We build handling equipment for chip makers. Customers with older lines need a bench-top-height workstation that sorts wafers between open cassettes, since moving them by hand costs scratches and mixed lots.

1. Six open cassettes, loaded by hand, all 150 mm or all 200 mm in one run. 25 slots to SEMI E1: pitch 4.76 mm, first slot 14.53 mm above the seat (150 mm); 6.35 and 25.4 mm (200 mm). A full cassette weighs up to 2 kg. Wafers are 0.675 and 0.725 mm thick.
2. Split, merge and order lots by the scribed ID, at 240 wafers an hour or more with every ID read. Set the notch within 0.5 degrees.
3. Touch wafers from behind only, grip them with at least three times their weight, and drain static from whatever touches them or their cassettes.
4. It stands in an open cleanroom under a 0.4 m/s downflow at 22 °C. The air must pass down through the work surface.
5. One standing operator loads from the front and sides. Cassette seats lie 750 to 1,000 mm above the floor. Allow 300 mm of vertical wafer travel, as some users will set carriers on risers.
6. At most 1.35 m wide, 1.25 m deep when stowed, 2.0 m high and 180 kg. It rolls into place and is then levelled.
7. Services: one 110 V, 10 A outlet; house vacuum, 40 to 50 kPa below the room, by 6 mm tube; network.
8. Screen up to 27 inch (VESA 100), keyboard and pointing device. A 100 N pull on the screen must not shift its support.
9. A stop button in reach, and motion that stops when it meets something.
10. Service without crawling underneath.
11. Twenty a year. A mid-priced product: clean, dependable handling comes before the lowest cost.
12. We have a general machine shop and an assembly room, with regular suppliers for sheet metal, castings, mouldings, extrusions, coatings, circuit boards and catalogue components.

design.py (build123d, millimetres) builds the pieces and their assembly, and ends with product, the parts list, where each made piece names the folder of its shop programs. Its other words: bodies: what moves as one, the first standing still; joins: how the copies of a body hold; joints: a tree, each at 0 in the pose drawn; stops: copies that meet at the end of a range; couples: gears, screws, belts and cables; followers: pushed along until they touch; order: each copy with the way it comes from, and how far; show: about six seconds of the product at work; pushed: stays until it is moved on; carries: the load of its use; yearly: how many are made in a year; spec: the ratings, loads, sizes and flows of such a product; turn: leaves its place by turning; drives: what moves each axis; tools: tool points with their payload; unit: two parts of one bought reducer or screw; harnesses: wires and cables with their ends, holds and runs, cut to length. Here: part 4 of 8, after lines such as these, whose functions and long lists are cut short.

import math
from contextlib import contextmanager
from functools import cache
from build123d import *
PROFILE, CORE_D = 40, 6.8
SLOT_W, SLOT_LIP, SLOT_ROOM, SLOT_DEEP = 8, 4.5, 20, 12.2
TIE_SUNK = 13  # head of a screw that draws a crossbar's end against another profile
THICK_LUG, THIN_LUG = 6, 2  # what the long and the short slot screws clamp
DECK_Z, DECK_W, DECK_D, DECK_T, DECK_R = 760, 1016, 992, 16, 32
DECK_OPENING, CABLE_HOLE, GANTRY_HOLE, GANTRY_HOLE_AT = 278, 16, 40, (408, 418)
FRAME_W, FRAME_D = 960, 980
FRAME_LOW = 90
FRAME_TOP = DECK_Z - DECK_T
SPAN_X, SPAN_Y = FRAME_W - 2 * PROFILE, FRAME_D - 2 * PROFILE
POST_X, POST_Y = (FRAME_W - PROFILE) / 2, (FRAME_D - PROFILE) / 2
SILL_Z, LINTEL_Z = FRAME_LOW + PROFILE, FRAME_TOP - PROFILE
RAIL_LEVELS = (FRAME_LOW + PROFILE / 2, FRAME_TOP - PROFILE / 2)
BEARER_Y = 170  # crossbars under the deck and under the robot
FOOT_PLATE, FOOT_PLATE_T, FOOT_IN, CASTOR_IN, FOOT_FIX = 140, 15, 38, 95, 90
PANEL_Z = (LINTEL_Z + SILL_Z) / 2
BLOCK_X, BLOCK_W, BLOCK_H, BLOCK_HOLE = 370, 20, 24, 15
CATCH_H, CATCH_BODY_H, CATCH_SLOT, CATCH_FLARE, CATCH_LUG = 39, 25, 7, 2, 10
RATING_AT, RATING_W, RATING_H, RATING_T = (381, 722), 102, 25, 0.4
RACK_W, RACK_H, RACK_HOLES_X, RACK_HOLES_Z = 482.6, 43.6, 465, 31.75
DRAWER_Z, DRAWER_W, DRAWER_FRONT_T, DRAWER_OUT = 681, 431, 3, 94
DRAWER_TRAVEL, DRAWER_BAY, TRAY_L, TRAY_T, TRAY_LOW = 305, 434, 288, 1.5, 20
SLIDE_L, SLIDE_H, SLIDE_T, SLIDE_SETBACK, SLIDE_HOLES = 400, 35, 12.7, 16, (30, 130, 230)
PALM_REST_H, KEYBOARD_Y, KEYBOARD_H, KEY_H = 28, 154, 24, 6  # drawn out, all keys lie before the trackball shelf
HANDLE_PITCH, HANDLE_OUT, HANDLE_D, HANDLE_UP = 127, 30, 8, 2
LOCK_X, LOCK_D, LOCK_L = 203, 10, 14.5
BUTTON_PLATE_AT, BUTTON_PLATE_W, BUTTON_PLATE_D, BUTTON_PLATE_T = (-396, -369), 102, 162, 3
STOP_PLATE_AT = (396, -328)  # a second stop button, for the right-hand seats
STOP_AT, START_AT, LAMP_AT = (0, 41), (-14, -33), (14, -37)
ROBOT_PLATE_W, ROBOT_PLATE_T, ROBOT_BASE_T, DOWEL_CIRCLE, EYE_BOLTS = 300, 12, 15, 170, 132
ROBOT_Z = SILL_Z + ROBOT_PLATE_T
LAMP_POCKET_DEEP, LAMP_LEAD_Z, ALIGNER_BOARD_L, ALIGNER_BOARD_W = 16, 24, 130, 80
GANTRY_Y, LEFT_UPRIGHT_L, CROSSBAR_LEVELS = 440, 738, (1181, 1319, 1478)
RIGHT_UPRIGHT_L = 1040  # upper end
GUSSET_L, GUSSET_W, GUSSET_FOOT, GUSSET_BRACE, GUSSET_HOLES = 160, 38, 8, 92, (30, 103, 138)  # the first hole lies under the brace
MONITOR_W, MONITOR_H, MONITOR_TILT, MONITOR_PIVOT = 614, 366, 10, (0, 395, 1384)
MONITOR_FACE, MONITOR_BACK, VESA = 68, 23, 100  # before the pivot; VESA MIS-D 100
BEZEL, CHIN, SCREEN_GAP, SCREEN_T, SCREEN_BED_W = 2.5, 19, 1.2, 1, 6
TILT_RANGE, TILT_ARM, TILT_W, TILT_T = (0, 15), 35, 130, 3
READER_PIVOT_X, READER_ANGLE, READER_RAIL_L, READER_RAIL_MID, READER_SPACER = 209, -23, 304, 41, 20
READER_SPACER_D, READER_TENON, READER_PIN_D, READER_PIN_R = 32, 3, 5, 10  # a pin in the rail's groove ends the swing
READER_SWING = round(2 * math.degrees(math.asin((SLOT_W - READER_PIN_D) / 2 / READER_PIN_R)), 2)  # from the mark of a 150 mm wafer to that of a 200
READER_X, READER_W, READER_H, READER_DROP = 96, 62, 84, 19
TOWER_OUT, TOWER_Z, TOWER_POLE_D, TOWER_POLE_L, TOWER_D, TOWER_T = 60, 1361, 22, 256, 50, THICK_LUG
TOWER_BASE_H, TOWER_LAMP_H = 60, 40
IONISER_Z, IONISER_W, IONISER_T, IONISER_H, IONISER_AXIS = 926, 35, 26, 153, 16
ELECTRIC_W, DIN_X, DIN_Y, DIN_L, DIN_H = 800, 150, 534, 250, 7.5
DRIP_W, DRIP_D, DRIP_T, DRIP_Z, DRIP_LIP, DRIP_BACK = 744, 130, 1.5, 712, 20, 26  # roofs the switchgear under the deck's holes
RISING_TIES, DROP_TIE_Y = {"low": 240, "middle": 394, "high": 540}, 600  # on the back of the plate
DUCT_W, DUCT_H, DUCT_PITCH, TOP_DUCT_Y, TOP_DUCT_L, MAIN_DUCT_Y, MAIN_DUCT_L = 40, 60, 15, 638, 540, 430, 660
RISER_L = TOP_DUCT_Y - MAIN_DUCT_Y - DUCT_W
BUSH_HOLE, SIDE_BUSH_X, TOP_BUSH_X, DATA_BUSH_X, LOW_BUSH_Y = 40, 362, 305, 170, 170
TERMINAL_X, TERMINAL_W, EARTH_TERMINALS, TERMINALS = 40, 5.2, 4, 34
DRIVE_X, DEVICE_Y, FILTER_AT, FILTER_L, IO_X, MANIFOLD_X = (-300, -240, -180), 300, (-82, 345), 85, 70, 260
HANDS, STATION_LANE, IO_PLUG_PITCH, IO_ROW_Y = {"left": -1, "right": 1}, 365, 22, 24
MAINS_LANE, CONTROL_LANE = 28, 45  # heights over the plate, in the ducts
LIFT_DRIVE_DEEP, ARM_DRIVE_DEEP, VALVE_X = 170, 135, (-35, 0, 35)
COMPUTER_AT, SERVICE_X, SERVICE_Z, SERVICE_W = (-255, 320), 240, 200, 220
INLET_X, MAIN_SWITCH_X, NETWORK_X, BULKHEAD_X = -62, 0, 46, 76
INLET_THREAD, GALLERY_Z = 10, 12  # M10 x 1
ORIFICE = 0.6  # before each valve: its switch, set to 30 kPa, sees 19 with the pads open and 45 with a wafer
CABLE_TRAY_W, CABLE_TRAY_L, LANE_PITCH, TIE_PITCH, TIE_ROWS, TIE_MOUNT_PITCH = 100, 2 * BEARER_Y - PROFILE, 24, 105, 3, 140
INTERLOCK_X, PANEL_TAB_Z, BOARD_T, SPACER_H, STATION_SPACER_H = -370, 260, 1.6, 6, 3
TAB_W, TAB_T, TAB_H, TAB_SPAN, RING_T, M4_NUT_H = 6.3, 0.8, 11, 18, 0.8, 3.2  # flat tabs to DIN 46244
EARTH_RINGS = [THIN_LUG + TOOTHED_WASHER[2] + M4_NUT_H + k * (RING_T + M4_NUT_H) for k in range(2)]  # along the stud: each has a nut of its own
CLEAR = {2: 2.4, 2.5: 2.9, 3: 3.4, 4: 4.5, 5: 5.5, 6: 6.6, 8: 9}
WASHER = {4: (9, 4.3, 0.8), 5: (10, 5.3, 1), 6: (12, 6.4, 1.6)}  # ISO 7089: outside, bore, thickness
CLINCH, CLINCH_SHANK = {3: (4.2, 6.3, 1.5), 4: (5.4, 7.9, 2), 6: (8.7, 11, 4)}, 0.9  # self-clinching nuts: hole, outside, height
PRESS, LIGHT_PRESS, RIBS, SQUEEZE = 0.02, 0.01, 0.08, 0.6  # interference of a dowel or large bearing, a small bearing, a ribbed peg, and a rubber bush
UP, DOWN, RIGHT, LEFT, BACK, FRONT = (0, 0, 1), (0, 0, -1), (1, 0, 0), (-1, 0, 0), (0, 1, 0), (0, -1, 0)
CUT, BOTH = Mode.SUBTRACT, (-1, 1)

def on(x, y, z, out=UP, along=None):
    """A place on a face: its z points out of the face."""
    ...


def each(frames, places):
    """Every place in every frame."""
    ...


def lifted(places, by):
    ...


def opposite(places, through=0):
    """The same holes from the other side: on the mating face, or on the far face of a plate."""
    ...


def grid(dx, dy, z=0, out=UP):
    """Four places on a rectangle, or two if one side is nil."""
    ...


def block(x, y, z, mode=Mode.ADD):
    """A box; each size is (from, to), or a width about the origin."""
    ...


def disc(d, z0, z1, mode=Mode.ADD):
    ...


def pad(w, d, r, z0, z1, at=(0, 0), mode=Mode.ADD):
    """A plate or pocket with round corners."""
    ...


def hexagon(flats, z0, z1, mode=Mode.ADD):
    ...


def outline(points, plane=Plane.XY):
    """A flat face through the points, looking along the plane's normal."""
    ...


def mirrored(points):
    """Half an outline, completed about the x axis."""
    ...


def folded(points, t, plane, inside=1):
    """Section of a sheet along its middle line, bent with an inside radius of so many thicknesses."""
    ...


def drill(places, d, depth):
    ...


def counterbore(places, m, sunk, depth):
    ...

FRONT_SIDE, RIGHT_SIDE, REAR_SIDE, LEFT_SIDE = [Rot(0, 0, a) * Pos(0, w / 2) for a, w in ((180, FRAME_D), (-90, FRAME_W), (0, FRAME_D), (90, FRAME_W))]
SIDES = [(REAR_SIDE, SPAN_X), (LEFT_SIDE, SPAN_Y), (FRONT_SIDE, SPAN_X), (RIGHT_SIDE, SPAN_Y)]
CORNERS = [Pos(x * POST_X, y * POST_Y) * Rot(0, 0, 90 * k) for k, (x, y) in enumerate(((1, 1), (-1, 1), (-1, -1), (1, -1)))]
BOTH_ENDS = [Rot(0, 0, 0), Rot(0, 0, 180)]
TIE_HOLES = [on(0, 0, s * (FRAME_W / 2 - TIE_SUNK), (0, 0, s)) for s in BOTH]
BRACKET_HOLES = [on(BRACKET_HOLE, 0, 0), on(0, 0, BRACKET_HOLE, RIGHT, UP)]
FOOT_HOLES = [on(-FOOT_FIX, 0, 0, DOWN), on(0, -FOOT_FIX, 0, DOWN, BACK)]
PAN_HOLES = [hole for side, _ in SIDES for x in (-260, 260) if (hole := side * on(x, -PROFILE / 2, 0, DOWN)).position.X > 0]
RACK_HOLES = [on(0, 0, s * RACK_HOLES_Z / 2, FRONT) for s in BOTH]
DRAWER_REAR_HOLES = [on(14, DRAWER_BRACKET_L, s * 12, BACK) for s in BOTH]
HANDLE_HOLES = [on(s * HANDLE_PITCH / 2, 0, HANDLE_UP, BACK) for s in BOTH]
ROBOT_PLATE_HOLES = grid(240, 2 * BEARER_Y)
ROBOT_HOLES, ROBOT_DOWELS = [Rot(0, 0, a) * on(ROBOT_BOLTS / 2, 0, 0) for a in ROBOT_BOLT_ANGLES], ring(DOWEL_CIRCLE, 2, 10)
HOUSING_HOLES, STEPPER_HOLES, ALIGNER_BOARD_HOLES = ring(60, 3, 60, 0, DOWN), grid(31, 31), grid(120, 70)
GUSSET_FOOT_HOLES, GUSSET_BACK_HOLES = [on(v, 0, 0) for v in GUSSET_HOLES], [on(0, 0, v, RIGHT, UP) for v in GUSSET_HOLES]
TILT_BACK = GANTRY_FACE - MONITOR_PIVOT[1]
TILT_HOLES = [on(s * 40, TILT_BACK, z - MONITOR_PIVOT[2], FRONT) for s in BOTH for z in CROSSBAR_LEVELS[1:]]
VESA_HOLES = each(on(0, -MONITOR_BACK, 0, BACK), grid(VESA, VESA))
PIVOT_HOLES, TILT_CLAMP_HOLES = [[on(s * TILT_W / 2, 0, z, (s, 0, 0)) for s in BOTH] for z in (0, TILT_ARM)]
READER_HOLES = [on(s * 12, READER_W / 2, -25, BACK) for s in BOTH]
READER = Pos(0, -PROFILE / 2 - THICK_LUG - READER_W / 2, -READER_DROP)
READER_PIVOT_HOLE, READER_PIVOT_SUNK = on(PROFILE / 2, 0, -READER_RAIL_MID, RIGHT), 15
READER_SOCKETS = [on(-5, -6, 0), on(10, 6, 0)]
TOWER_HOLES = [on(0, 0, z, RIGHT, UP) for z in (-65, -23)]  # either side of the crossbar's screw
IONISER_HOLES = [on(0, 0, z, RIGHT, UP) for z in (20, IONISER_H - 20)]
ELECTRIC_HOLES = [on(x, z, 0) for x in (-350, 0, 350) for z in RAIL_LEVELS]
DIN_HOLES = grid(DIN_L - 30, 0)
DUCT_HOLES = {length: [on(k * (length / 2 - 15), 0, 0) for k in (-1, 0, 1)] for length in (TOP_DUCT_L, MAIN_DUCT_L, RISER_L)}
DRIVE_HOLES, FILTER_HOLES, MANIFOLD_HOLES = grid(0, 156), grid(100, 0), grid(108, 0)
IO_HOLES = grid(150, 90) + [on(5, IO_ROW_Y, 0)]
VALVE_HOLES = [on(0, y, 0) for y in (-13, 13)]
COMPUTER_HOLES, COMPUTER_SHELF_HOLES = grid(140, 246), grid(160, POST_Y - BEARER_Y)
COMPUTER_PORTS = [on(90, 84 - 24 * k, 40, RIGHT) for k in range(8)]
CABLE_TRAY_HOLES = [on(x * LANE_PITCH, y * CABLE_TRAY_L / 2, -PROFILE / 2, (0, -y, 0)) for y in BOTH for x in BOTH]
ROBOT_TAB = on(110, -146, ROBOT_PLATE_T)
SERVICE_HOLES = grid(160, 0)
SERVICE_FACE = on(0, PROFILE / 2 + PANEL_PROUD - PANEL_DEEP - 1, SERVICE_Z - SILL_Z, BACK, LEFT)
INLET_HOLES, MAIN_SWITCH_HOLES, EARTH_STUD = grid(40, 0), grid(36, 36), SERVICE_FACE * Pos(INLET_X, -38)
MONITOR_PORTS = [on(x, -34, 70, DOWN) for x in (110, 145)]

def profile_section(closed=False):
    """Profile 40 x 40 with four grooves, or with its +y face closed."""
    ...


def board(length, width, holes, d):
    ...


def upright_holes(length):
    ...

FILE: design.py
def upright(length):
    """Its +x face looks outward."""
    with BuildPart() as post:
        extrude(profile_section(), length / 2, both=True)
        counterbore(upright_holes(length), 8, TIE_SUNK, PROFILE)
    return post.part


def make_left_upright():
    return upright(LEFT_UPRIGHT_L)


def make_right_upright():
    return upright(RIGHT_UPRIGHT_L)


def make_profile_cap():
    with BuildPart() as cap:
        pad(PROFILE, PROFILE, 4, 0, 3)
        chamfer(cap.edges().group_by(Axis.Z)[-1], 1)
        disc(CORE_D + RIBS, -9, 0)
    return cap.part


def make_gusset():
    t, foot, brace = THICK_LUG, GUSSET_FOOT, GUSSET_BRACE
    with BuildPart() as gusset:
        with BuildSketch(Plane.XZ) as section:
            add(outline([(0, 0), (GUSSET_L, 0), (GUSSET_L, foot), (brace - 4, foot), (t, brace), (t, GUSSET_L), (0, GUSSET_L)]))
            add(outline([(t, foot), (brace - 13, foot), (t, brace - 9)]), mode=CUT)
            fillet([v for v in section.vertices() if 0 < v.X < brace and 0 < v.Y < brace + 1], 10.5)
        extrude(amount=GUSSET_W / 2, both=True)
        drill(lifted(GUSSET_FOOT_HOLES, foot), CLEAR[8], foot)
        drill(lifted(GUSSET_BACK_HOLES, t), CLEAR[8], t)
    return gusset.part


def make_tilt_bracket():
    t, side, web = TILT_T, (TILT_W + TILT_T) / 2, TILT_BACK - TILT_T / 2
    levels = [z - MONITOR_PIVOT[2] for z in CROSSBAR_LEVELS[1:]]
    with BuildPart() as bracket:
        extrude(folded([(-side, -16), (-side, web), (side, web), (side, -16)], t, Plane.XY.offset(-12)), TILT_ARM + 24, dir=UP)
        block(TILT_W - 4 * t, (TILT_BACK - t, TILT_BACK), (levels[0] - 18, levels[1] + 18))
        drill(lifted(TILT_HOLES, t), CLEAR[8], t)
        drill(lifted(PIVOT_HOLES, t), 8.2, t)
        with BuildSketch(Plane.YZ):
            with BuildLine(mode=Mode.PRIVATE):
                swing = CenterArc((0, 0), TILT_ARM, 90 + TILT_RANGE[0], TILT_RANGE[1] - TILT_RANGE[0])
            add(Face(swing.offset_2d(3.1)))
        extrude(amount=TILT_W, both=True, mode=CUT)
    return bracket.part


def make_monitor_bracket():  # VESA MIS-D 100
    t, side, web = TILT_T, (TILT_W - TILT_T) / 2, TILT_T / 2 - MONITOR_BACK
    with BuildPart() as bracket:
        extrude(folded([(-side, 10), (-side, web), (side, web), (side, 10)], t, Plane.XY.offset(-12)), TILT_ARM + 22, dir=UP)
        block(VESA + 16, (-MONITOR_BACK, t - MONITOR_BACK), VESA + 20)
        drill(lifted(VESA_HOLES, t), CLEAR[4], t)
        drill(PIVOT_HOLES, 6, t)
        drill(TILT_CLAMP_HOLES, CLINCH[6][0], t)
    return bracket.part


def screen_area(inset, first, last, mode=Mode.ADD):
    """The opening in the bezel, less an inset, between two depths counted in thicknesses of the glass."""
    depths = (first * SCREEN_T - MONITOR_FACE, last * SCREEN_T - MONITOR_FACE)
    block(MONITOR_W - 2 * (BEZEL + inset), depths, (CHIN + inset - MONITOR_H / 2, MONITOR_H / 2 - BEZEL - inset), mode)


def make_monitor():
    with BuildPart() as monitor:
        with BuildSketch(Plane.XZ.offset(MONITOR_FACE)):
            RectangleRounded(MONITOR_W, MONITOR_H, 3)
        extrude(amount=-14)
        for y, w, h in ((MONITOR_FACE - 14, MONITOR_W - 60, MONITOR_H - 60), (MONITOR_BACK, 380, 200)):
            with BuildSketch(Plane.XZ.offset(y)):
                RectangleRounded(w, h, 25)
        loft()
        screen_area(0, 0, 3, CUT)
        block((90, 170), (-45, 0), (-40, MONITOR_PORTS[0].position.Z), CUT)  # socket bay
        drill(VESA_HOLES, 4, 10)
    return monitor.part


def make_monitor_screen():
    with BuildPart() as screen:
        screen_area(SCREEN_GAP, 1, 2)
    return screen.part


def make_screen_bed():
    with BuildPart() as bed:
        screen_area(0, 2, 3)
        screen_area(SCREEN_BED_W, 2, 3, CUT)
    return bed.part


READER_PIN = Rot(0, 0, READER_ANGLE + READER_SWING / 2) * on(READER_PIN_R, 0, 0, DOWN)


def make_reader_spacer():
    with BuildPart() as spacer:
        disc(READER_SPACER_D, 0, READER_SPACER + READER_TENON)
        for s in BOTH:  # the tenon lies in the crossbar's groove
            block(READER_SPACER_D, (s * (SLOT_W - 0.1) / 2, s * READER_SPACER_D), (READER_SPACER, READER_SPACER + READER_TENON), CUT)
        Hole(CLEAR[8] / 2)
        drill(READER_PIN, READER_PIN_D - PRESS, 10)
    return spacer.part


def make_reader_rail():
    with BuildPart() as rail:
        extrude(profile_section(), READER_RAIL_L / 2, both=True)
        counterbore(READER_PIVOT_HOLE, 8, READER_PIVOT_SUNK, PROFILE)
    return rail.part


def make_reader_bracket():
    t, front = THICK_LUG, -PROFILE / 2 - THICK_LUG
    with BuildPart() as bracket:
        extrude(outline([(14, 0), (front, 0), (front, -56), (front + t, -56), (front + t, -t), (14, -t)], Plane.YZ), 20, both=True)
        drill(on(0, 0, 0), CLEAR[8], t)
        drill(lifted(each(READER, READER_HOLES), t), CLEAR[4], t)
    return bracket.part


def make_reader():
    with BuildPart() as reader:
        pad(READER_W, READER_W, 7, -READER_H, 0)
        chamfer(reader.edges().filter_by(Plane.XY), 2.5)
        pad(36, 22, 3, -READER_H, 1.5 - READER_H, (8, 15), CUT)  # window over the wafer's rim
        with Locations(READER_SOCKETS):
            disc(12, 0, 10)
        drill(READER_HOLES, 4, 8)
    return reader.part


def make_round_plug(length):
    with BuildPart() as plug:
        revolve(outline([(6, 0), (7.5, 0), (7.5, 13), (6.5, 14), (7, length - 12), (4, length), (0, length), (0, 8), (6, 8)], Plane.XZ))
    return plug.part


def make_tower_bracket():
    t = TOWER_T
    with BuildPart() as bracket:
        extrude(folded([(t / 2, -78), (t / 2, -t / 2), (TOWER_OUT + 19, -t / 2)], t, Plane.XZ, 1.5), 19, both=True)
        drill(lifted(TOWER_HOLES, t), CLEAR[8], t)
        drill(on(TOWER_OUT, 0, 0), TOWER_POLE_D + 0.5, t)
    return bracket.part


def make_tower_pole():
    with BuildPart() as pole:
        disc(TOWER_D, TOWER_POLE_L, TOWER_POLE_L + TOWER_BASE_H)
        chamfer(pole.edges().sort_by(Axis.Z)[0], 1.5)
        disc(TOWER_POLE_D, -21, TOWER_POLE_L)
        disc(TOWER_POLE_D - 4, -17, TOWER_POLE_L, CUT)
        disc(5.5, -21, 0, CUT)
    return pole.part


def make_tower_lamp():
    with BuildPart() as lamp:
        disc(TOWER_D, 0, TOWER_LAMP_H)
        chamfer(lamp.edges().filter_by(GeomType.CIRCLE), 1)
    return lamp.part


def make_ioniser():
    with BuildPart() as body:
        pad(IONISER_W, IONISER_T, 3, 0, IONISER_H, (IONISER_W / 2, 0))
        block((16, 30), (-IONISER_T / 2, 1 - IONISER_T / 2), (78, 98), CUT)  # indicator window
        block((8, 22), (-IONISER_T / 2, 0.5 - IONISER_T / 2), (110, 146), CUT)  # label recess
        with Locations((IONISER_AXIS, 0, IONISER_H)):
            disc(12, 0, 10)
        counterbore(lifted(IONISER_HOLES, IONISER_W), 5, 5, IONISER_W)
    return body.part


def make_ioniser_nozzle():
    with BuildPart() as nozzle:
        section = outline([(1.5, 0), (7.5, 0), (7.5, -34), (5, -36), (5, -44), (2.5, -54), (1.5, -54)], Plane.XZ)
        revolve(Pos(IONISER_AXIS, 0) * section, Axis((IONISER_AXIS, 0, 0), UP))
    return nozzle.part


# ---------------------------------------------------------------- electrics and vacuum

ELECTRICS = on(0, -BEARER_Y - PROFILE / 2 - THIN_LUG, 0, FRONT)
DIN_RAILS = [Pos(s * DIN_X, DIN_Y) for s in BOTH]
RAIL_SIZES = {  # width, height, depth, height of the nose, depth of the shoulders, levels of the clamps
    "Circuit breaker": (35.6, 85, 68, 45, 44, [22]),
    "Contactor": (44.8, 58, 73, 35, 51, [28]),
    "Safety relay": (22.5, 100, 115, 80, 95, [27, 41]),
    "Power supply": (40, 125, 113, 110, 100, [28]),
    "Earth terminal": (TERMINAL_W, 48, 42, 33, 32, [18]),
    "Terminal": (TERMINAL_W, 48, 42, 33, 32, [18]),
    "End stop": (8, 44, 28, 36, 20, []),
}
TERMINAL_PLACES = [TERMINAL_X + k * TERMINAL_W for k in range(EARTH_TERMINALS + TERMINALS)]
RAIL_DEVICES = [("Circuit breaker", -240), ("Contactor", -195), ("Contactor", -150), ("Safety relay", -105), ("Power supply", -60)]
RAIL_DEVICES += [("Earth terminal" if k < EARTH_TERMINALS else "Terminal", x) for k, x in enumerate(TERMINAL_PLACES)]
RAIL_DEVICES += [("End stop", x) for x in (-262, -35.8, TERMINAL_PLACES[0] - 6.7, TERMINAL_PLACES[-1] + 6.7)]
JUMPERS, JUMPER_PIN = {1: 3, 4: 3, 7: 2, 9: 2}, (2.5, 1.2)  # first terminal and poles: line, neutral, 24 V, ground
DUCTS = {  # place and length
    "Top duct": (on(0, TOP_DUCT_Y, 0, UP, LEFT), TOP_DUCT_L),
    "Main duct": (on(0, MAIN_DUCT_Y, 0), MAIN_DUCT_L),
    "Riser duct": (on(0, (TOP_DUCT_Y + MAIN_DUCT_Y) / 2, 0, UP, BACK), RISER_L),
}
DUCT_SCREWS = [place * hole for place, length in DUCTS.values() for hole in DUCT_HOLES[length]]
PLATE_BUSHES = [Pos(s * x, y) for s in BOTH for x, y in ((SIDE_BUSH_X, LOW_BUSH_Y), (SIDE_BUSH_X, MAIN_DUCT_Y), (TOP_BUSH_X, TOP_DUCT_Y), (DATA_BUSH_X, LOW_BUSH_Y))]
PLATE_TABS = [Pos(s * 265, LOW_BUSH_Y) for s in BOTH]
DUCT_TIES = {"duct": (220, 0), "brake left": (-250, -8), "brake right": (70, -8), "mapping left": (-275, 8), "mapping right": (100, 8)}
DUCT_TIES |= {"fan left": (-225, 0), "fan right": (125, 0)}
DRIVES = [Pos(x, DEVICE_Y) for x in DRIVE_X]

FILTER, IO_BOARD, MANIFOLD = Pos(*FILTER_AT), Pos(IO_X, DEVICE_Y), Pos(MANIFOLD_X, DEVICE_Y)
MANIFOLD_L, MANIFOLD_W, MANIFOLD_T = 120, 70, 20
VALVES = [on(x, -16, MANIFOLD_T) for x in VALVE_X]
VACUUM_SWITCHES = [on(x, 18, MANIFOLD_T) for x in VALVE_X]
VACUUM_OUTLETS = [on(x, MANIFOLD_W / 2, 8, BACK) for x in VALVE_X]
VACUUM_INLET = on(MANIFOLD_L / 2, -21, GALLERY_Z, RIGHT)
PLATE_NUTS = {  # by thread
    3: each(IO_BOARD, IO_HOLES),
    4: each(DIN_RAILS, DIN_HOLES) + DUCT_SCREWS + each(DRIVES, DRIVE_HOLES) + each(FILTER, FILTER_HOLES) + each(MANIFOLD, MANIFOLD_HOLES),
}


def make_electrical_plate():
    t = THIN_LUG
    with BuildPart() as plate:
        pad(ELECTRIC_W, FRAME_TOP - FRAME_LOW - 10, 5, -t, 0, (0, PANEL_Z))
        drill(ELECTRIC_HOLES, CLEAR[8], t)
        for m, holes in PLATE_NUTS.items():
            drill(holes, CLINCH[m][0], t)
        drill([on(s * (DRAWER_BAY / 2 + hole.position.X), DRAWER_Z + hole.position.Z, 0) for s in BOTH for hole in DRAWER_REAR_HOLES], CLEAR[4], t)
        drill(PLATE_TABS, CLEAR[5], t)
        drill(PLATE_BUSHES, BUSH_HOLE, t)  # cables to the rear bay
        for s in BOTH:  # the drawer's slides pass
            pad(SLIDE_T + 5, SLIDE_H + 5, 2, -t, 0, (s * (DRAWER_BAY - SLIDE_T) / 2, DRAWER_Z), CUT)
    return plate.part


def make_drip_tray():
    """Catches what falls or runs through the deck; it hangs on the plate's upper screws, and is drawn in the plate's frame."""
    t, floor, lip, side = DRIP_T, DRIP_Z - DRIP_T / 2, DRIP_Z + DRIP_LIP, (DRIP_W - DRIP_T) / 2
    with BuildPart() as tray:
        extrude(folded([(DRIP_Z + DRIP_BACK, t / 2), (floor, t / 2), (floor, DRIP_D - t / 2), (lip, DRIP_D - t / 2)], t, Plane.YZ), DRIP_W / 2 - 2 * t, both=True)
        extrude(folded([(-side, lip), (-side, floor), (side, floor), (side, lip)], t, Plane.XY.offset(DRIP_D / 2)), DRIP_D / 2 - 2 * t, both=True)
        drill(lifted(ELECTRIC_HOLES[1::2], t), CLEAR[8], t)
    return tray.part


def make_din_rail():  # IEC 60715, 35 x 7.5
    with BuildPart() as rail:
        section = mirrored([(0, 13.5), (6.5, 13.5), (6.5, 17.5), (7.5, 17.5), (7.5, 12.5), (1, 12.5)])
        extrude(outline([(y, z) for z, y in section], Plane.YZ), DIN_L / 2, both=True)
        drill(lifted(DIN_HOLES, 1), CLEAR[4], 1)
    return rail.part


def make_rail_device(name):
    """Switchgear that snaps over the rail, whose face lies on z = 0."""
    width, height, depth, nose, shoulder, levels = RAIL_SIZES[name]
    with BuildPart() as device:
        block(width, height, (-3, shoulder))
        block(width, nose, (0, depth))
        block(width, 34, (-3, 0), CUT)
        block(width, 35.1, (-1.05, 0), CUT)
        for level in levels:
            with Locations([(0, s * height / 2, level) for s in BOTH]):
                block(0.8 * width, 16, 8, CUT)  # clamps
        if width == TERMINAL_W:
            block(*JUMPER_PIN, (depth - 14, depth), CUT)
    return device.part


def make_jumper(poles):
    with BuildPart() as jumper:
        block((-2, (poles - 1) * TERMINAL_W + 2), 3, (0, 4))
        with Locations([(k * TERMINAL_W, 0) for k in range(poles)]):
            block(JUMPER_PIN[0] + PRESS, JUMPER_PIN[1] + PRESS, (-13, 0))
    return jumper.part


def make_wiring_duct(length):
    side, top = DUCT_W / 2, DUCT_H
    wall = [(0, side), (top - 7, side), (top - 6, side - 1.8), (top - 2.5, side - 1.8), (top - 2.5, side - 1.2), (top, side - 1.2), (top, side - 3.5), (top - 7, side - 3.5), (top - 9, side - 2), (2, side - 2)]
    with BuildPart() as duct:
        extrude(outline([(y, z) for z, y in mirrored(wall)], Plane.YZ), length / 2, both=True)
        with GridLocations(DUCT_PITCH, 0, length // DUCT_PITCH - 1, 1):
            block(10, DUCT_W, (14, top), CUT)
        if length != RISER_L:
            block(DUCT_W, (0, side), (2, top), CUT)  # fingers broken out for the riser
        drill(lifted(DUCT_HOLES[length], 2), CLEAR[4], 2)
    return duct.part


def make_duct_cover(length):
    side = DUCT_W / 2
    lip = [(1.5, side), (-5, side), (-5, side - 1.1), (-2.55, side - 1.7), (-2.55, side - 1.15), (0, side - 1.15)]
    with BuildPart() as cover:
        extrude(outline([(y, z) for z, y in mirrored(lip)], Plane.YZ), length / 2 - 0.5, both=True)
    return cover.part


def make_cable_tray():
    """Spans two crossbars, flush with their faces; three lanes of cables are tied to the webs between its slots."""
    t, flange = THIN_LUG, PROFILE / 2 + 10
    half = (CABLE_TRAY_L - t) / 2
    with BuildPart() as tray:
        extrude(folded([(-half, -flange), (-half, -t / 2), (half, -t / 2), (half, -flange)], t, Plane.YZ), CABLE_TRAY_W / 2, both=True)
        with BuildSketch():
            with GridLocations(LANE_PITCH, TIE_PITCH, 4, TIE_ROWS):
                SlotOverall(30, 14, rotation=90)
        extrude(amount=-t, mode=CUT)
        drill(lifted(CABLE_TRAY_HOLES, t), CLEAR[8], t)
    return tray.part


def make_earth_tab():
    half = TAB_SPAN / 2
    with BuildPart() as tab:
        extrude(folded([(-half, TAB_H), (-half, TAB_T / 2), (half, TAB_T / 2), (half, TAB_H)], TAB_T, Plane.XZ), TAB_W / 2, both=True)
        disc(12, 0, TAB_T)
        disc(5.3, 0, TAB_T, CUT)
    return tab.part


def make_weld_tab():
    with BuildPart() as tab:
        extrude(folded([(0, TAB_H), (0, TAB_T / 2), (8, TAB_T / 2)], TAB_T, Plane.XZ), TAB_W / 2, both=True)
    return tab.part


def make_servo_drive(depth):
    with BuildPart() as drive:
        block(40, 168, (0, 2))
        block(40, 143, (0, depth))
        with GridLocations(5, 0, 7, 1):
            block(2.8, 143, (5, 36), CUT)  # air ways of the heat sink
        for y, length in ((29, 16), (7, 16), (-17, 21), (-46, 16)):
            with Locations((8, y, depth)):
                block(12, length, 8, CUT)  # bus, signal and encoder sockets
        block((-14, -2), (-56, 33), (depth - 5, depth), CUT)  # power and motor terminals
        drill(lifted(DRIVE_HOLES, 2), 5, 2)
    return drive.part


def make_line_filter():
    with BuildPart() as line_filter:
        pad(112, 50, 4, 0, 2)
        pad(FILTER_L - 16, 50, 3, 2, 40)
        block(FILTER_L, 42, (MAINS_LANE - 10, MAINS_LANE + 10))  # shrouded terminals
        with Locations([(s * FILTER_L / 2, y, MAINS_LANE) for s in BOTH for y in (-14, 0, 14)]):
            block(16, 7, 8, CUT)
        drill(lifted(FILTER_HOLES, 2), CLEAR[4], 2)
    return line_filter.part


def make_io_board():
    return board(160, 100, IO_HOLES, 3.2)


def make_aligner_board():
    return board(ALIGNER_BOARD_L, ALIGNER_BOARD_W, ALIGNER_BOARD_HOLES, 3.2)


def make_vacuum_manifold():
    with BuildPart() as manifold:
        block(MANIFOLD_L, MANIFOLD_W, (0, MANIFOLD_T))
        drill(VACUUM_INLET, INLET_THREAD - 1, MANIFOLD_L / 2 - VALVE_X[0] + 2)  # supply gallery
        drill(VACUUM_OUTLETS, 4.2, MANIFOLD_W / 2 + 13)
        supply, work = grid(0, 10)
        drill(each(VALVES, supply), ORIFICE, MANIFOLD_T - GALLERY_Z)
        drill(each(VALVES, work) + VACUUM_SWITCHES, 2.5, MANIFOLD_T - 8)
        drill(VACUUM_INLET, INLET_THREAD, 8)
        drill(VACUUM_OUTLETS + VACUUM_SWITCHES, 5, 6)
        drill(each(VALVES, VALVE_HOLES), 3, 6.5)
        drill(lifted(MANIFOLD_HOLES, MANIFOLD_T), CLEAR[4], MANIFOLD_T)
    return manifold.part


def make_vacuum_valve():
    with BuildPart() as valve:
        pad(16, 34, 1.5, 0, 15)
        pad(16, 18, 1.5, 15, 45)
        drill(lifted(VALVE_HOLES, 15), CLEAR[3], 15)
        drill(grid(0, 10, 0, DOWN), 2.5, 6)
        block(2.5, 12.5, (4, 6.5), CUT)
    return valve.part


def make_port_part(d, height, tube=0, thread=5):
    """A fitting, filter or switch with a threaded stud."""
    with BuildPart() as fitting:
        disc(thread, -4, 0)
        hexagon(max(10, thread + 3), 0, 4)
        disc(d, 4, height)
        disc(2.5, -4, height if tube else 4, CUT)
        if tube:
            disc(tube, height - 2 * tube, height, CUT)
    return fitting.part


def make_computer_shelf():
    with BuildPart() as shelf:
        pad(200, POST_Y - BEARER_Y + 22, 4, 0, THIN_LUG)
        drill(lifted(COMPUTER_SHELF_HOLES, THIN_LUG), CLEAR[8], THIN_LUG)
        drill(lifted(COMPUTER_HOLES, THIN_LUG), CLINCH[4][0], THIN_LUG)
    return shelf.part


def make_computer():
    with BuildPart() as computer:
        pad(180, 260, 4, 0, 2)
        pad(180, 230, 4, 2, 90)
        with GridLocations(12, 0, 14, 1):
            block(7, 230, (76, 90), CUT)  # cooling fins
        with Locations(COMPUTER_PORTS):
            block(15, 13, (-2, 0), CUT)
        drill(lifted(COMPUTER_HOLES, 2), CLEAR[4], 2)
    return computer.part


def make_service_plate():
    t, face = THIN_LUG, SERVICE_FACE.position.Y
    with BuildPart() as plate:
        extrude(folded([(-14, t / 2), (face - t / 2, t / 2), (face - t / 2, SERVICE_Z - SILL_Z + 50)], t, Plane.YZ), SERVICE_W / 2, both=True)
        drill(lifted(SERVICE_HOLES, t), CLEAR[8], t)
        for x, w, h in ((INLET_X, 27.5, 20), (NETWORK_X, 14.8, 19.4)):  # IEC 60320 C14; keystone
            with Locations(SERVICE_FACE * Pos(x, 0)):
                block(w, h, (-t, 0), CUT)
        drill(each(SERVICE_FACE * Pos(INLET_X, 0), INLET_HOLES), CLINCH[3][0], t)
        drill(each(SERVICE_FACE * Pos(MAIN_SWITCH_X, 0), MAIN_SWITCH_HOLES) + [EARTH_STUD], CLEAR[4], t)
        drill(SERVICE_FACE * Pos(MAIN_SWITCH_X, 0), 32, t)
        drill(SERVICE_FACE * Pos(BULKHEAD_X, 0), 14.2, t)
    return plate.part


def make_mains_inlet():
    with BuildPart() as inlet:
        pad(50, 24, 6, 0, 3)
        block(27, 19.5, (-16, 0))
        pad(24, 16, 2, -13, 3, mode=CUT)
        with Locations((-7, -2), (0, 2), (7, -2)):
            block(2, 4, (-24, 0))
        drill(lifted(INLET_HOLES, 3), CLEAR[3], 3)
    return inlet.part


def make_main_switch():
    with BuildPart() as switch:
        pad(45, 45, 3, -30, 0)
        drill(MAIN_SWITCH_HOLES, 4, 10)
        disc(6.1, -15, 0, CUT)
    return switch.part


def make_main_switch_knob():
    with BuildPart() as knob:
        disc(6, -14.9, 1)
        disc(30, 0.1, 7)
        pad(8, 28, 3, 7, 20)
    return knob.part


def make_network_coupler():
    with BuildPart() as coupler:
        block(18, 23, (0, 2))
        block(14.7, 19.3, (-30, 0))
        extrude(outline([(-10.2, -THIN_LUG), (10.2, -THIN_LUG), (9.6, -8), (-9.6, -8)], Plane.YZ), 4, both=True)
        for z in ((-12, 2), (-30, -16)):
            block(11.8, 6.9, z, CUT)
    return coupler.part


def make_vacuum_bulkhead():
    with BuildPart() as bulkhead:
        hexagon(17, 0, 5)
        disc(14, -24, 9)
        drill([on(0, 0, 9), on(0, 0, -24, DOWN)], 6, 14)
        Hole(2)
    return bulkhead.part


# ---------------------------------------------------------------- putting it together

PLACES, BODIES, JOINS, ORDER, GROOVES, TIES = {}, {"frame": []}, [], [], [], {}
benches = [(ORDER, "frame")]  # the machine, and the groups being built aside: their steps and their body


def xyz(vector):
    return [round(v, 4) + 0.0 for v in vector]


def heading(place, way=UP):
    """A direction of the place's own frame, in the machine's."""
    return xyz((place * Pos(way)).position - place.position)


def copies(piece, places, body=None):
    """Places a piece, and gives the names of the new copies."""
    first = len(PLACES.setdefault(piece, []))
    PLACES[piece] += each(places, Pos())
    names = [f"{piece}-{k + 1}" for k in range(first, len(PLACES[piece]))]
    BODIES.setdefault(body or benches[-1][1], []).extend(names)
    return names


def step(names, way=UP, travel=40, then=None):
    """The way in, told from the place outward; `then` is a second move."""
    steps = benches[-1][0]
    how = {"path": [xyz(Vector(way) * travel), list(then)]} if then else {"from": list(way), "travel": travel}
    steps.append({"put": names, **(how if steps else {})})


def put(piece, places, way=UP, travel=40, body=None, join=None, then=None):
    """Each copy comes from `way` in its own frame; `join` is (kind, the copy that takes it)."""
    names, batches = copies(piece, places, body), {}
    for name, place in zip(names, each(places, Pos())):
        batches.setdefault(tuple(heading(place, way)), []).append(name)
        if join:
            JOINS.append([name, join[1], join[0]])
    for direction, batch in batches.items():
        step(batch, direction, travel, then)
    return names[0]


def unit(parts, place, way=UP, travel=40):
    """A bought unit; `parts` gives each of its pieces a body."""
    names = [copies(piece, place, body)[0] for piece, body in parts.items()]
    step(names, heading(place, way), travel)
    return names


def bearing(size, place, way, inner, outer, shaft=None, travel=40):
    """`inner` and `outer` are the rings' bodies; `shaft` is the copy that it is pressed on."""
    rings = unit({f"Bearing {size} inner ring": inner, f"Bearing {size} outer ring": outer}, place, way, travel)
    if shaft:
        JOINS.append([rings[0], shaft, "press"])
    return rings


def belt(piece, place, body=None):
    benches[-1][0].append({"put": copies(piece, place, body), "in_place": "wound"})  # an endless belt is slipped over its pulleys while slack


def screws(piece, places, over=0, body=None, sunk=0, then=None):
    """Their heads bear so far over the places, and lie so deep in a recess. In robot and aligner they are set with thread locker."""
    return put(piece, lifted(places, over), UP, int(piece.split("x")[-1]) + sunk + 1, body, then=then)


def screws_on_washers(piece, places, over=0, body=None):
    """For slots that are clamped once something is set."""
    m = int(piece.split("M")[-1].split("x")[0])
    put(f"Washer M{m}", lifted(places, over), UP, 10, body)
    screws(piece, places, over + WASHER[m][2], body)


def clinch_nuts(m, sheet, holes, t=THIN_LUG, body=None):
    """Pressed into the far face of a sheet."""
    put(f"Clinch nut M{m}", opposite(holes, t), UP, 10, body, ("press", sheet))


@contextmanager
def aside(name, way=UP, travel=60, body=None, then=None):
    """A group that is built on the bench and then put in whole."""
    steps = []
    benches.append((steps, body or benches[-1][1]))
    yield
    benches.pop()
    step(["@" + name], way, travel, then)
    benches[-1][0].insert(-1, {"group": name, "steps": steps})


def profile(piece, place, length, way=UP, body="frame"):
    """A profile, with the slot nuts slid into its grooves beforehand."""
    with aside(f"{piece.lower()} {len(PLACES.get(piece, [])) + 1}", way, body=body):
        GROOVES.append((place, length, benches[-1][0]))
        name = put(piece, place)
    return name


def slot_screws(piece, faces, clamped, sunk=0, then=None, body="frame"):
    """Screws into slot nuts; the places lie on the profiles' faces."""
    thread = piece.split()[-1].split("x")[0]
    for seat in lifted(faces, -SLOT_LIP):
        for place, length, steps in GROOVES:
            x, y, z = (place.inverse() * seat).position
            if max(abs(x), abs(y)) < PROFILE / 2 and abs(z) < length / 2:
                if len(steps) == 1:
                    steps.append({"put": [], "from": heading(place), "travel": length + 20})
                steps[1]["put"] += copies("Slot nut " + thread, on(*seat.position, heading(seat), heading(place)), body)
    screws(piece, faces, clamped, body, sunk, then)


def tie_mount(name, carrier, place, height=9):
    """Holds a cable along the place's x, at a height over it."""
    TIES[name] = (put("Tie mount", place, UP, 10, join=("glue", carrier)), place * Pos(0, 0, height))


def tie_row(name, carrier, place, count):
    """Tie mounts in a line, from the place along its x."""
    for k in range(count):
        tie_mount(f"{name} {k + 1}", carrier, place * Pos(k * TIE_MOUNT_PITCH, 0))


def cable_tray(x, z, out, lanes):
    """`lanes` gives its bundles and their diameters, from the middle of the machine outward."""
    place = on(x, 0, z, out)
    tray = put("Cable tray", place)
    slot_screws("Button screw M8x12", each(place, CABLE_TRAY_HOLES), THIN_LUG, then=(-math.copysign(100, x), 0, 0))
    for k, (lane, d) in enumerate(lanes.items()):
        for row in range(TIE_ROWS):
            TIES[f"{lane} tray {row + 1}"] = (tray, on(x + (k - 1) * math.copysign(LANE_PITCH, x), (1 - row) * TIE_PITCH, z, out, BACK) * Pos(0, 0, d / 2 + 1))


FRAME_TAB, REAR_TAB = [on(POST_X, s * 330, SILL_Z, UP, BACK) for s in BOTH]
FLOOR_LANES = {"left": {"keys": 3, "lift power": 9, "lift signal": 7}, "right": {"mains": 11, "house vacuum": 6}}
TOP_LANES = {"left": {"arm power": 9, "arm signal": 14}, "right": {"tubes": 9, "aligner": 5, "gantry": 16}}


def build_frame():
    inward = -PROFILE / 2
    for corner, (side, span) in zip(CORNERS, SIDES):
        profile("Corner post", corner * Pos(0, 0, PANEL_Z), FRAME_TOP - FRAME_LOW, heading(corner, (1, 1, 0)))
        for z in RAIL_LEVELS:
            profile("Long rail" if span == SPAN_X else "Side rail", side * on(0, inward, z, RIGHT, DOWN), span, heading(side, BACK))
    for side, span in SIDES:
        brackets = [side * on(s * span / 2, inward, z, out, (-s, 0, 0)) for s in BOTH for z, out in ((SILL_Z, UP), (LINTEL_Z, DOWN))]
        put("Corner bracket", brackets, (1, 0, 1))
        slot_screws("Button screw M8x16", each(brackets, BRACKET_HOLES), THICK_LUG, 24)
    bearers = [on(0, s * BEARER_Y, z, RIGHT) for z in RAIL_LEVELS for s in BOTH]
    for bearer in bearers:
        profile("Crossbar", bearer, SPAN_X)
    screws("Cap screw M8x45", each(bearers, TIE_HOLES))

    pans = lifted(BOTH_ENDS, FRAME_LOW)
    put("Floor pan", pans, DOWN)
    slot_screws("Button screw M8x12", each(pans, PAN_HOLES), THIN_LUG)
    under = lifted(CORNERS, FRAME_LOW)
    put("Foot plate", under, DOWN)
    slot_screws("Button screw M8x25", each(under, FOOT_HOLES), FOOT_PLATE_T)
    screws("Cap screw M8x30", opposite(under), FOOT_PLATE_T)
    for k, corner in enumerate(CORNERS):
        with aside(f"foot {k + 1}", DOWN):
            put("Levelling foot", corner * Pos(-FOOT_IN, -FOOT_IN))
            put("Thin nut M12", corner * on(-FOOT_IN, -FOOT_IN, FRAME_LOW - FOOT_PLATE_T, DOWN), DOWN)
        unit({"Castor fork": None, "Castor wheel": None}, corner * Pos(-CASTOR_IN, -CASTOR_IN, FRAME_LOW - FOOT_PLATE_T), DOWN)

    with aside("robot plate"):
        seat = put("Robot plate", Pos(0, 0, SILL_Z))
        put("Dowel pin 8x24", lifted(ROBOT_DOWELS, SILL_Z), join=("press", seat))
    slot_screws("Button screw M8x16", lifted(ROBOT_PLATE_HOLES, SILL_Z), THICK_LUG, ROBOT_PLATE_T)

    seats = [on(s * BLOCK_X, inward, z, out, along) for z, out, along in ((SILL_Z, UP, RIGHT), (LINTEL_Z, DOWN, LEFT)) for s in BOTH]
    for side in (LEFT_SIDE, REAR_SIDE, RIGHT_SIDE):
        put("Panel block", each(side, seats))
        slot_screws("Button screw M8x16", each(side, seats), THICK_LUG, BLOCK_H)
    catches = each(FRONT_SIDE, seats[:2])
    put("Catch block", catches)
    slot_screws("Cap screw M5x20", catches, CATCH_LUG, CATCH_BODY_H)
    put("Rating plate", FRONT_SIDE * on(RATING_AT[0], 0, RATING_AT[1], BACK), UP, 10, join=("glue", "Long rail-4"))
    switch = FRONT_SIDE * on(INTERLOCK_X, inward, LINTEL_Z, DOWN, LEFT)  # opens as soon as the panel leans out
    put("Interlock switch", switch)
    slot_screws("Cap screw M5x20", switch, 10, 3)
    put("Earth tab", FRAME_TAB)
    slot_screws("Button screw M5x12", FRAME_TAB, TAB_T)


def build_cable_ways():
    for hand, s in HANDS.items():
        cable_tray(s * (TOP_BUSH_X + LANE_PITCH), SILL_Z, UP, FLOOR_LANES[hand])
        cable_tray(s * SIDE_BUSH_X, LINTEL_Z, DOWN, TOP_LANES[hand])
        tie_mount(hand + " side", f"Side rail-{3 + s}", on(s * (POST_X - 6), -30, LINTEL_Z, DOWN, BACK))
        tie_mount(hand + " rear", "Crossbar-3", on(s * 420, -BEARER_Y, LINTEL_Z, DOWN, BACK))
        for name, y in (("behind", 65), ("before", -75)):
            tie_mount(f"{hand} {name} the robot", "Robot plate-1", on(s * ROBOT_PLATE_W / 2, y, ROBOT_Z - ROBOT_PLATE_T / 2, (s, 0, 0), FRONT))  # below the way of the shells
    tie_mount("rear", "Long rail-2", on(GANTRY_HOLE_AT[0], SPAN_Y / 2, LINTEL_Z + 14, FRONT, UP))
    tie_mount("side", "Crossbar-4", on(SIDE_BUSH_X + LANE_PITCH, BEARER_Y, LINTEL_Z, DOWN, BACK))
    tie_mount("aligner side", "Crossbar-4", on(SIDE_BUSH_X, BEARER_Y, LINTEL_Z, DOWN, BACK))
    tie_row("bearer", "Crossbar-4", on(280, BEARER_Y, LINTEL_Z, DOWN, LEFT), 4)
    tie_row("corner", "Corner post-1", on(POST_X, SPAN_Y / 2, 560, FRONT, DOWN), 3)
    tie_row("sill", "Long rail-1", on(320, SPAN_Y / 2, RAIL_LEVELS[0], FRONT, LEFT), 3)
    tie_mount("cord", "Robot plate-1", on(60, BEARER_Y + 8, ROBOT_Z))
    tie_mount("cord right", "Crossbar-2", on(205, BEARER_Y, SILL_Z))
    tie_mount("data left", "Robot plate-1", on(-139, 170, ROBOT_Z, UP, BACK))
    for name, x in (("data right", DATA_BUSH_X), ("mains floor", TOP_BUSH_X), ("house vacuum", TOP_BUSH_X + LANE_PITCH)):
        tie_mount(name, "Crossbar-2", on(x, BEARER_Y, SILL_Z, UP, BACK))
    tie_mount("console", "Side rail-2", on(-SPAN_X / 2, -275, LINTEL_Z + 14, RIGHT))
    tie_mount("interlock", "Side rail-4", on(POST_X - 6, -300, LINTEL_Z, DOWN, BACK))
    tie_mount("buttons", "Side rail-2", on(-SPAN_X / 2, -375, LINTEL_Z + 14, RIGHT))
    tie_mount("console right", "Side rail-4", on(SPAN_X / 2, -275, LINTEL_Z + 14, LEFT))


def build_electrics():
    service = REAR_SIDE * Pos(SERVICE_X, -PROFILE / 2, SILL_Z)
    inlet, switch, network, bulkhead = [service * SERVICE_FACE * Pos(x, 0) for x in (INLET_X, MAIN_SWITCH_X, NETWORK_X, BULKHEAD_X)]
    with aside("service plate", BACK):
        face = put("Service plate", service)
        clinch_nuts(3, face, each(inlet, INLET_HOLES))
        put("Mains inlet", inlet)
        screws("Button screw M3x8", each(inlet, INLET_HOLES), 3)
        unit({"Main switch": None, "Main switch knob": "main switch"}, switch * Pos(0, 0, -THIN_LUG), DOWN)
        screws("Button screw M4x10", each(switch, MAIN_SWITCH_HOLES))
        put("Network coupler", network, join=("snap", face))
        put("Vacuum bulkhead", bulkhead)
        put("Thin nut M14", opposite(bulkhead, THIN_LUG))
        put("Earth stud", service * EARTH_STUD)
        put("Toothed washer M4", opposite(service * EARTH_STUD, THIN_LUG))  # bites into a spot that is masked from the paint
        put("Nut M4", opposite(service * EARTH_STUD, EARTH_RINGS[0] - M4_NUT_H))
        for nut, level in zip(("Nut M4", "Self-locking nut M4"), EARTH_RINGS):  # on the inlet's ring terminal, and on the machine's
            put(nut, opposite(service * EARTH_STUD, level + RING_T))
    slot_screws("Button screw M8x12", each(service, SERVICE_HOLES), THIN_LUG)

    plate = ELECTRICS
    with aside("electrical plate", FRONT, 15, then=(0, 0, FRAME_TOP)):
        sheet = put("Electrical plate", plate)
        for m, holes in PLATE_NUTS.items():
            clinch_nuts(m, sheet, each(plate, holes))
        put("Plate bush", each(plate, PLATE_BUSHES), join=("press", sheet))
        for use, x in (("power", -345), ("signal", -378)):
            tie_mount("lift " + use, sheet, plate * on(x, 245, 0, UP, BACK))
        for use, s in (("keys", -1), ("mains", 1)):
            for level, y in RISING_TIES.items():
                tie_mount(f"{use} {level}", sheet, plate * on(s * TOP_BUSH_X, y, -THIN_LUG, DOWN, BACK))
        for hand, s in HANDS.items():
            tie_mount(hand + " top", sheet, plate * on(s * STATION_LANE, 640, 0, UP, BACK))
            tie_mount(hand + " lane", sheet, plate * on(s * STATION_LANE, 510, 0, UP, BACK))
            for k, lane in enumerate(TOP_LANES[hand]):
                tie_mount(lane + " drop", sheet, plate * on(s * (SIDE_BUSH_X + (k - 1) * LANE_PITCH), DROP_TIE_Y, -THIN_LUG, DOWN, BACK))
        tie_mount("interlock plate", sheet, plate * on(388, 530, 0, UP, BACK))
        put("DIN rail", each(plate, DIN_RAILS))
        for duct, (place, _) in DUCTS.items():
            put(duct, plate * place)
        for name, (x, y) in DUCT_TIES.items():
            tie_mount(name, "Main duct-1", plate * Pos(x, MAIN_DUCT_Y + y, 2))
        tie_mount("mains duct", "Top duct-1", plate * Pos(210, TOP_DUCT_Y, 2))
        put("Lift drive", plate * DRIVES[0])
        put("Arm drive", each(plate, DRIVES[1:]))
        put("Line filter", plate * FILTER)
        put("Earth tab", each(plate, PLATE_TABS))
        screws("Button screw M5x10", each(plate, PLATE_TABS), TAB_T)
        put("Earth tab", opposite(plate * PLATE_TABS[1], THIN_LUG))
        put("Nut M5", opposite(plate * PLATE_TABS[0], THIN_LUG) + opposite(plate * PLATE_TABS[1], THIN_LUG + TAB_T))
        screws("Button screw M4x6", each(each(plate, DIN_RAILS), DIN_HOLES), 1)
        screws("Button screw M4x6", each(plate, DUCT_SCREWS + each(DRIVES, DRIVE_HOLES) + each(FILTER, FILTER_HOLES)), 2)
        for device, x in RAIL_DEVICES:
            put(device, plate * Pos(x, DIN_Y, DIN_H), join=("snap", "DIN rail-1" if x < 0 else "DIN rail-2"))
        for first, poles in JUMPERS.items():
            put(f"Jumper {poles}-pole", lifted(PLACES["Terminal"][first - 1], RAIL_SIZES["Terminal"][2]), join=("press", f"Terminal-{first}"))
        put("Board spacer", each(plate * IO_BOARD, IO_HOLES))
        put("IO board", plate * IO_BOARD * Pos(0, 0, SPACER_H))
        screws("Cap screw M3x12", each(plate * IO_BOARD, IO_HOLES), SPACER_H + BOARD_T)
        manifold = plate * MANIFOLD
        with aside("vacuum manifold", FRONT):
            put("Vacuum manifold", manifold)
            put("Vacuum valve", each(manifold, VALVES))
            screws("Cap screw M3x20", each(manifold, each(VALVES, VALVE_HOLES)), 15)
            put("Vacuum switch", each(manifold, VACUUM_SWITCHES))
            put("Vacuum filter", each(manifold, VACUUM_OUTLETS))
            put("Vacuum fitting", manifold * VACUUM_INLET)
        screws("Cap screw M4x25", each(manifold, MANIFOLD_HOLES), MANIFOLD_T)
    slot_screws("Button screw M8x12", lifted(each(plate, ELECTRIC_HOLES[::2]), -THIN_LUG), THIN_LUG, then=(0, -220, 0))
    put("Drip tray", plate)
    slot_screws("Button screw M8x14", lifted(each(plate, ELECTRIC_HOLES[1::2]), -THIN_LUG), THIN_LUG + DRIP_T)

    put("Earth tab", lifted(ROBOT_TAB, SILL_Z))
    screws("Button screw M5x12", lifted(ROBOT_TAB, SILL_Z), TAB_T)
    put("Earth tab", REAR_TAB)
    slot_screws("Button screw M5x12", REAR_TAB, TAB_T)
    shelf = Pos(*COMPUTER_AT, SILL_Z)
    with aside("computer shelf"):
        clinch_nuts(4, put("Computer shelf", shelf), each(lifted(shelf, THIN_LUG), COMPUTER_HOLES))
    slot_screws("Button screw M8x12", each(shelf, COMPUTER_SHELF_HOLES), THIN_LUG)
    put("Computer", lifted(shelf, THIN_LUG))
    screws("Button screw M4x6", each(shelf, COMPUTER_HOLES), THIN_LUG + 2)


RACK = Pos(0, -FRAME_D / 2, DRAWER_Z)
TRAY = RACK * Pos(0, DRAWER_FRONT_T - THIN_LUG - DRAWER_OUT)
LOCK = TRAY * on(LOCK_X, -DRAWER_FRONT_T, HANDLE_UP, FRONT)


def build_drawer():
    posts = [RACK * Pos(s * RACK_HOLES_X / 2, 0) for s in BOTH]
    sides = [Rot(0, a, 0) * Pos(DRAWER_BAY / 2, 0) for a in (0, 180)]
    runners = each(each(TRAY, sides), Pos(0, SLIDE_SETBACK))
    channels = each(runners, Pos(0, DRAWER_OUT))
    with aside("keyboard drawer", FRONT, SLIDE_L + 40, "drawer"):
        put("Drawer front", TRAY)
        unit({"Lock barrel": None, "Lock plug": "lock"}, LOCK)
        put("Thin nut M10", opposite(LOCK, DRAWER_FRONT_T))
        put("Lock cam", lifted(LOCK, -LOCK_L), DOWN, body="lock")
        screws("Button screw M3x5", opposite(LOCK, LOCK_L), 2, "lock")
        tray = put("Drawer tray", TRAY, BACK)
        put("Drawer handle", TRAY * Pos(0, -DRAWER_FRONT_T), FRONT)
        screws("Button screw M4x10", each(TRAY, HANDLE_HOLES), TRAY_T)
        for runner, channel in zip(runners, channels):
            step(copies("Slide runner", runner) + copies("Slide channel", channel, "frame"), heading(runner, RIGHT))
        screws("Button screw M4x5", each(runners, [on(-SLIDE_T, y, 0, LEFT) for y in SLIDE_HOLES]), TRAY_T)
        for k, side in enumerate(each(RACK, sides)):
            with aside(f"drawer bracket {k + 1}", heading(side, RIGHT), 40, "frame"):
                clinch_nuts(4, put("Drawer bracket", side), each(side, DRAWER_REAR_HOLES))
        screws("Button screw M4x5", each(channels, [on(0, y, 0, RIGHT) for y in SLIDE_HOLES]), THIN_LUG, "frame")
        put("Palm rest", TRAY * Pos(0, 5, TRAY_T - TRAY_LOW), join=("glue", tray))
        put("Keyboard", TRAY * Pos(0, KEYBOARD_Y, TRAY_T - TRAY_LOW), join=("rests", tray))
        tie_mount("tray", tray, TRAY * Pos(60, 255, TRAY_T - TRAY_LOW))
        put("Rack post", posts, BACK, body="frame")
        screws("Button screw M6x10", each(posts, RACK_HOLES), THIN_LUG, "frame")
    slot_screws("Cap screw M8x55", each(posts, on(0, PROFILE / 2, LINTEL_Z - DRAWER_Z, DOWN)), 2 * (LINTEL_Z - DRAWER_Z) - 1)
    screws("Button screw M4x6", each(each(RACK, sides), DRAWER_REAR_HOLES), THIN_LUG)


BUTTON_PLATE = Pos(*BUTTON_PLATE_AT, DECK_Z)
STOP, START, LAMP = [BUTTON_PLATE * Pos(*at, BUTTON_PLATE_T) for at in (STOP_AT, START_AT, LAMP_AT)]
STOP_PLATE = Pos(*STOP_PLATE_AT, DECK_Z)
RIGHT_STOP = STOP_PLATE * Pos(0, 0, BUTTON_PLATE_T)


BOND_TABS = {  # on the inner faces of the upper frame
    "front": on(0, -SPAN_Y / 2, RAIL_LEVELS[1], BACK),
    **{hand: on(s * SPAN_X / 2, -30, RAIL_LEVELS[1], (-s, 0, 0)) for hand, s in HANDS.items()},
    "rear": on(255, BEARER_Y + PROFILE / 2, RAIL_LEVELS[1], BACK),
}
BOND_SCREWS = {}  # the screw that holds the ring of each bonding lead
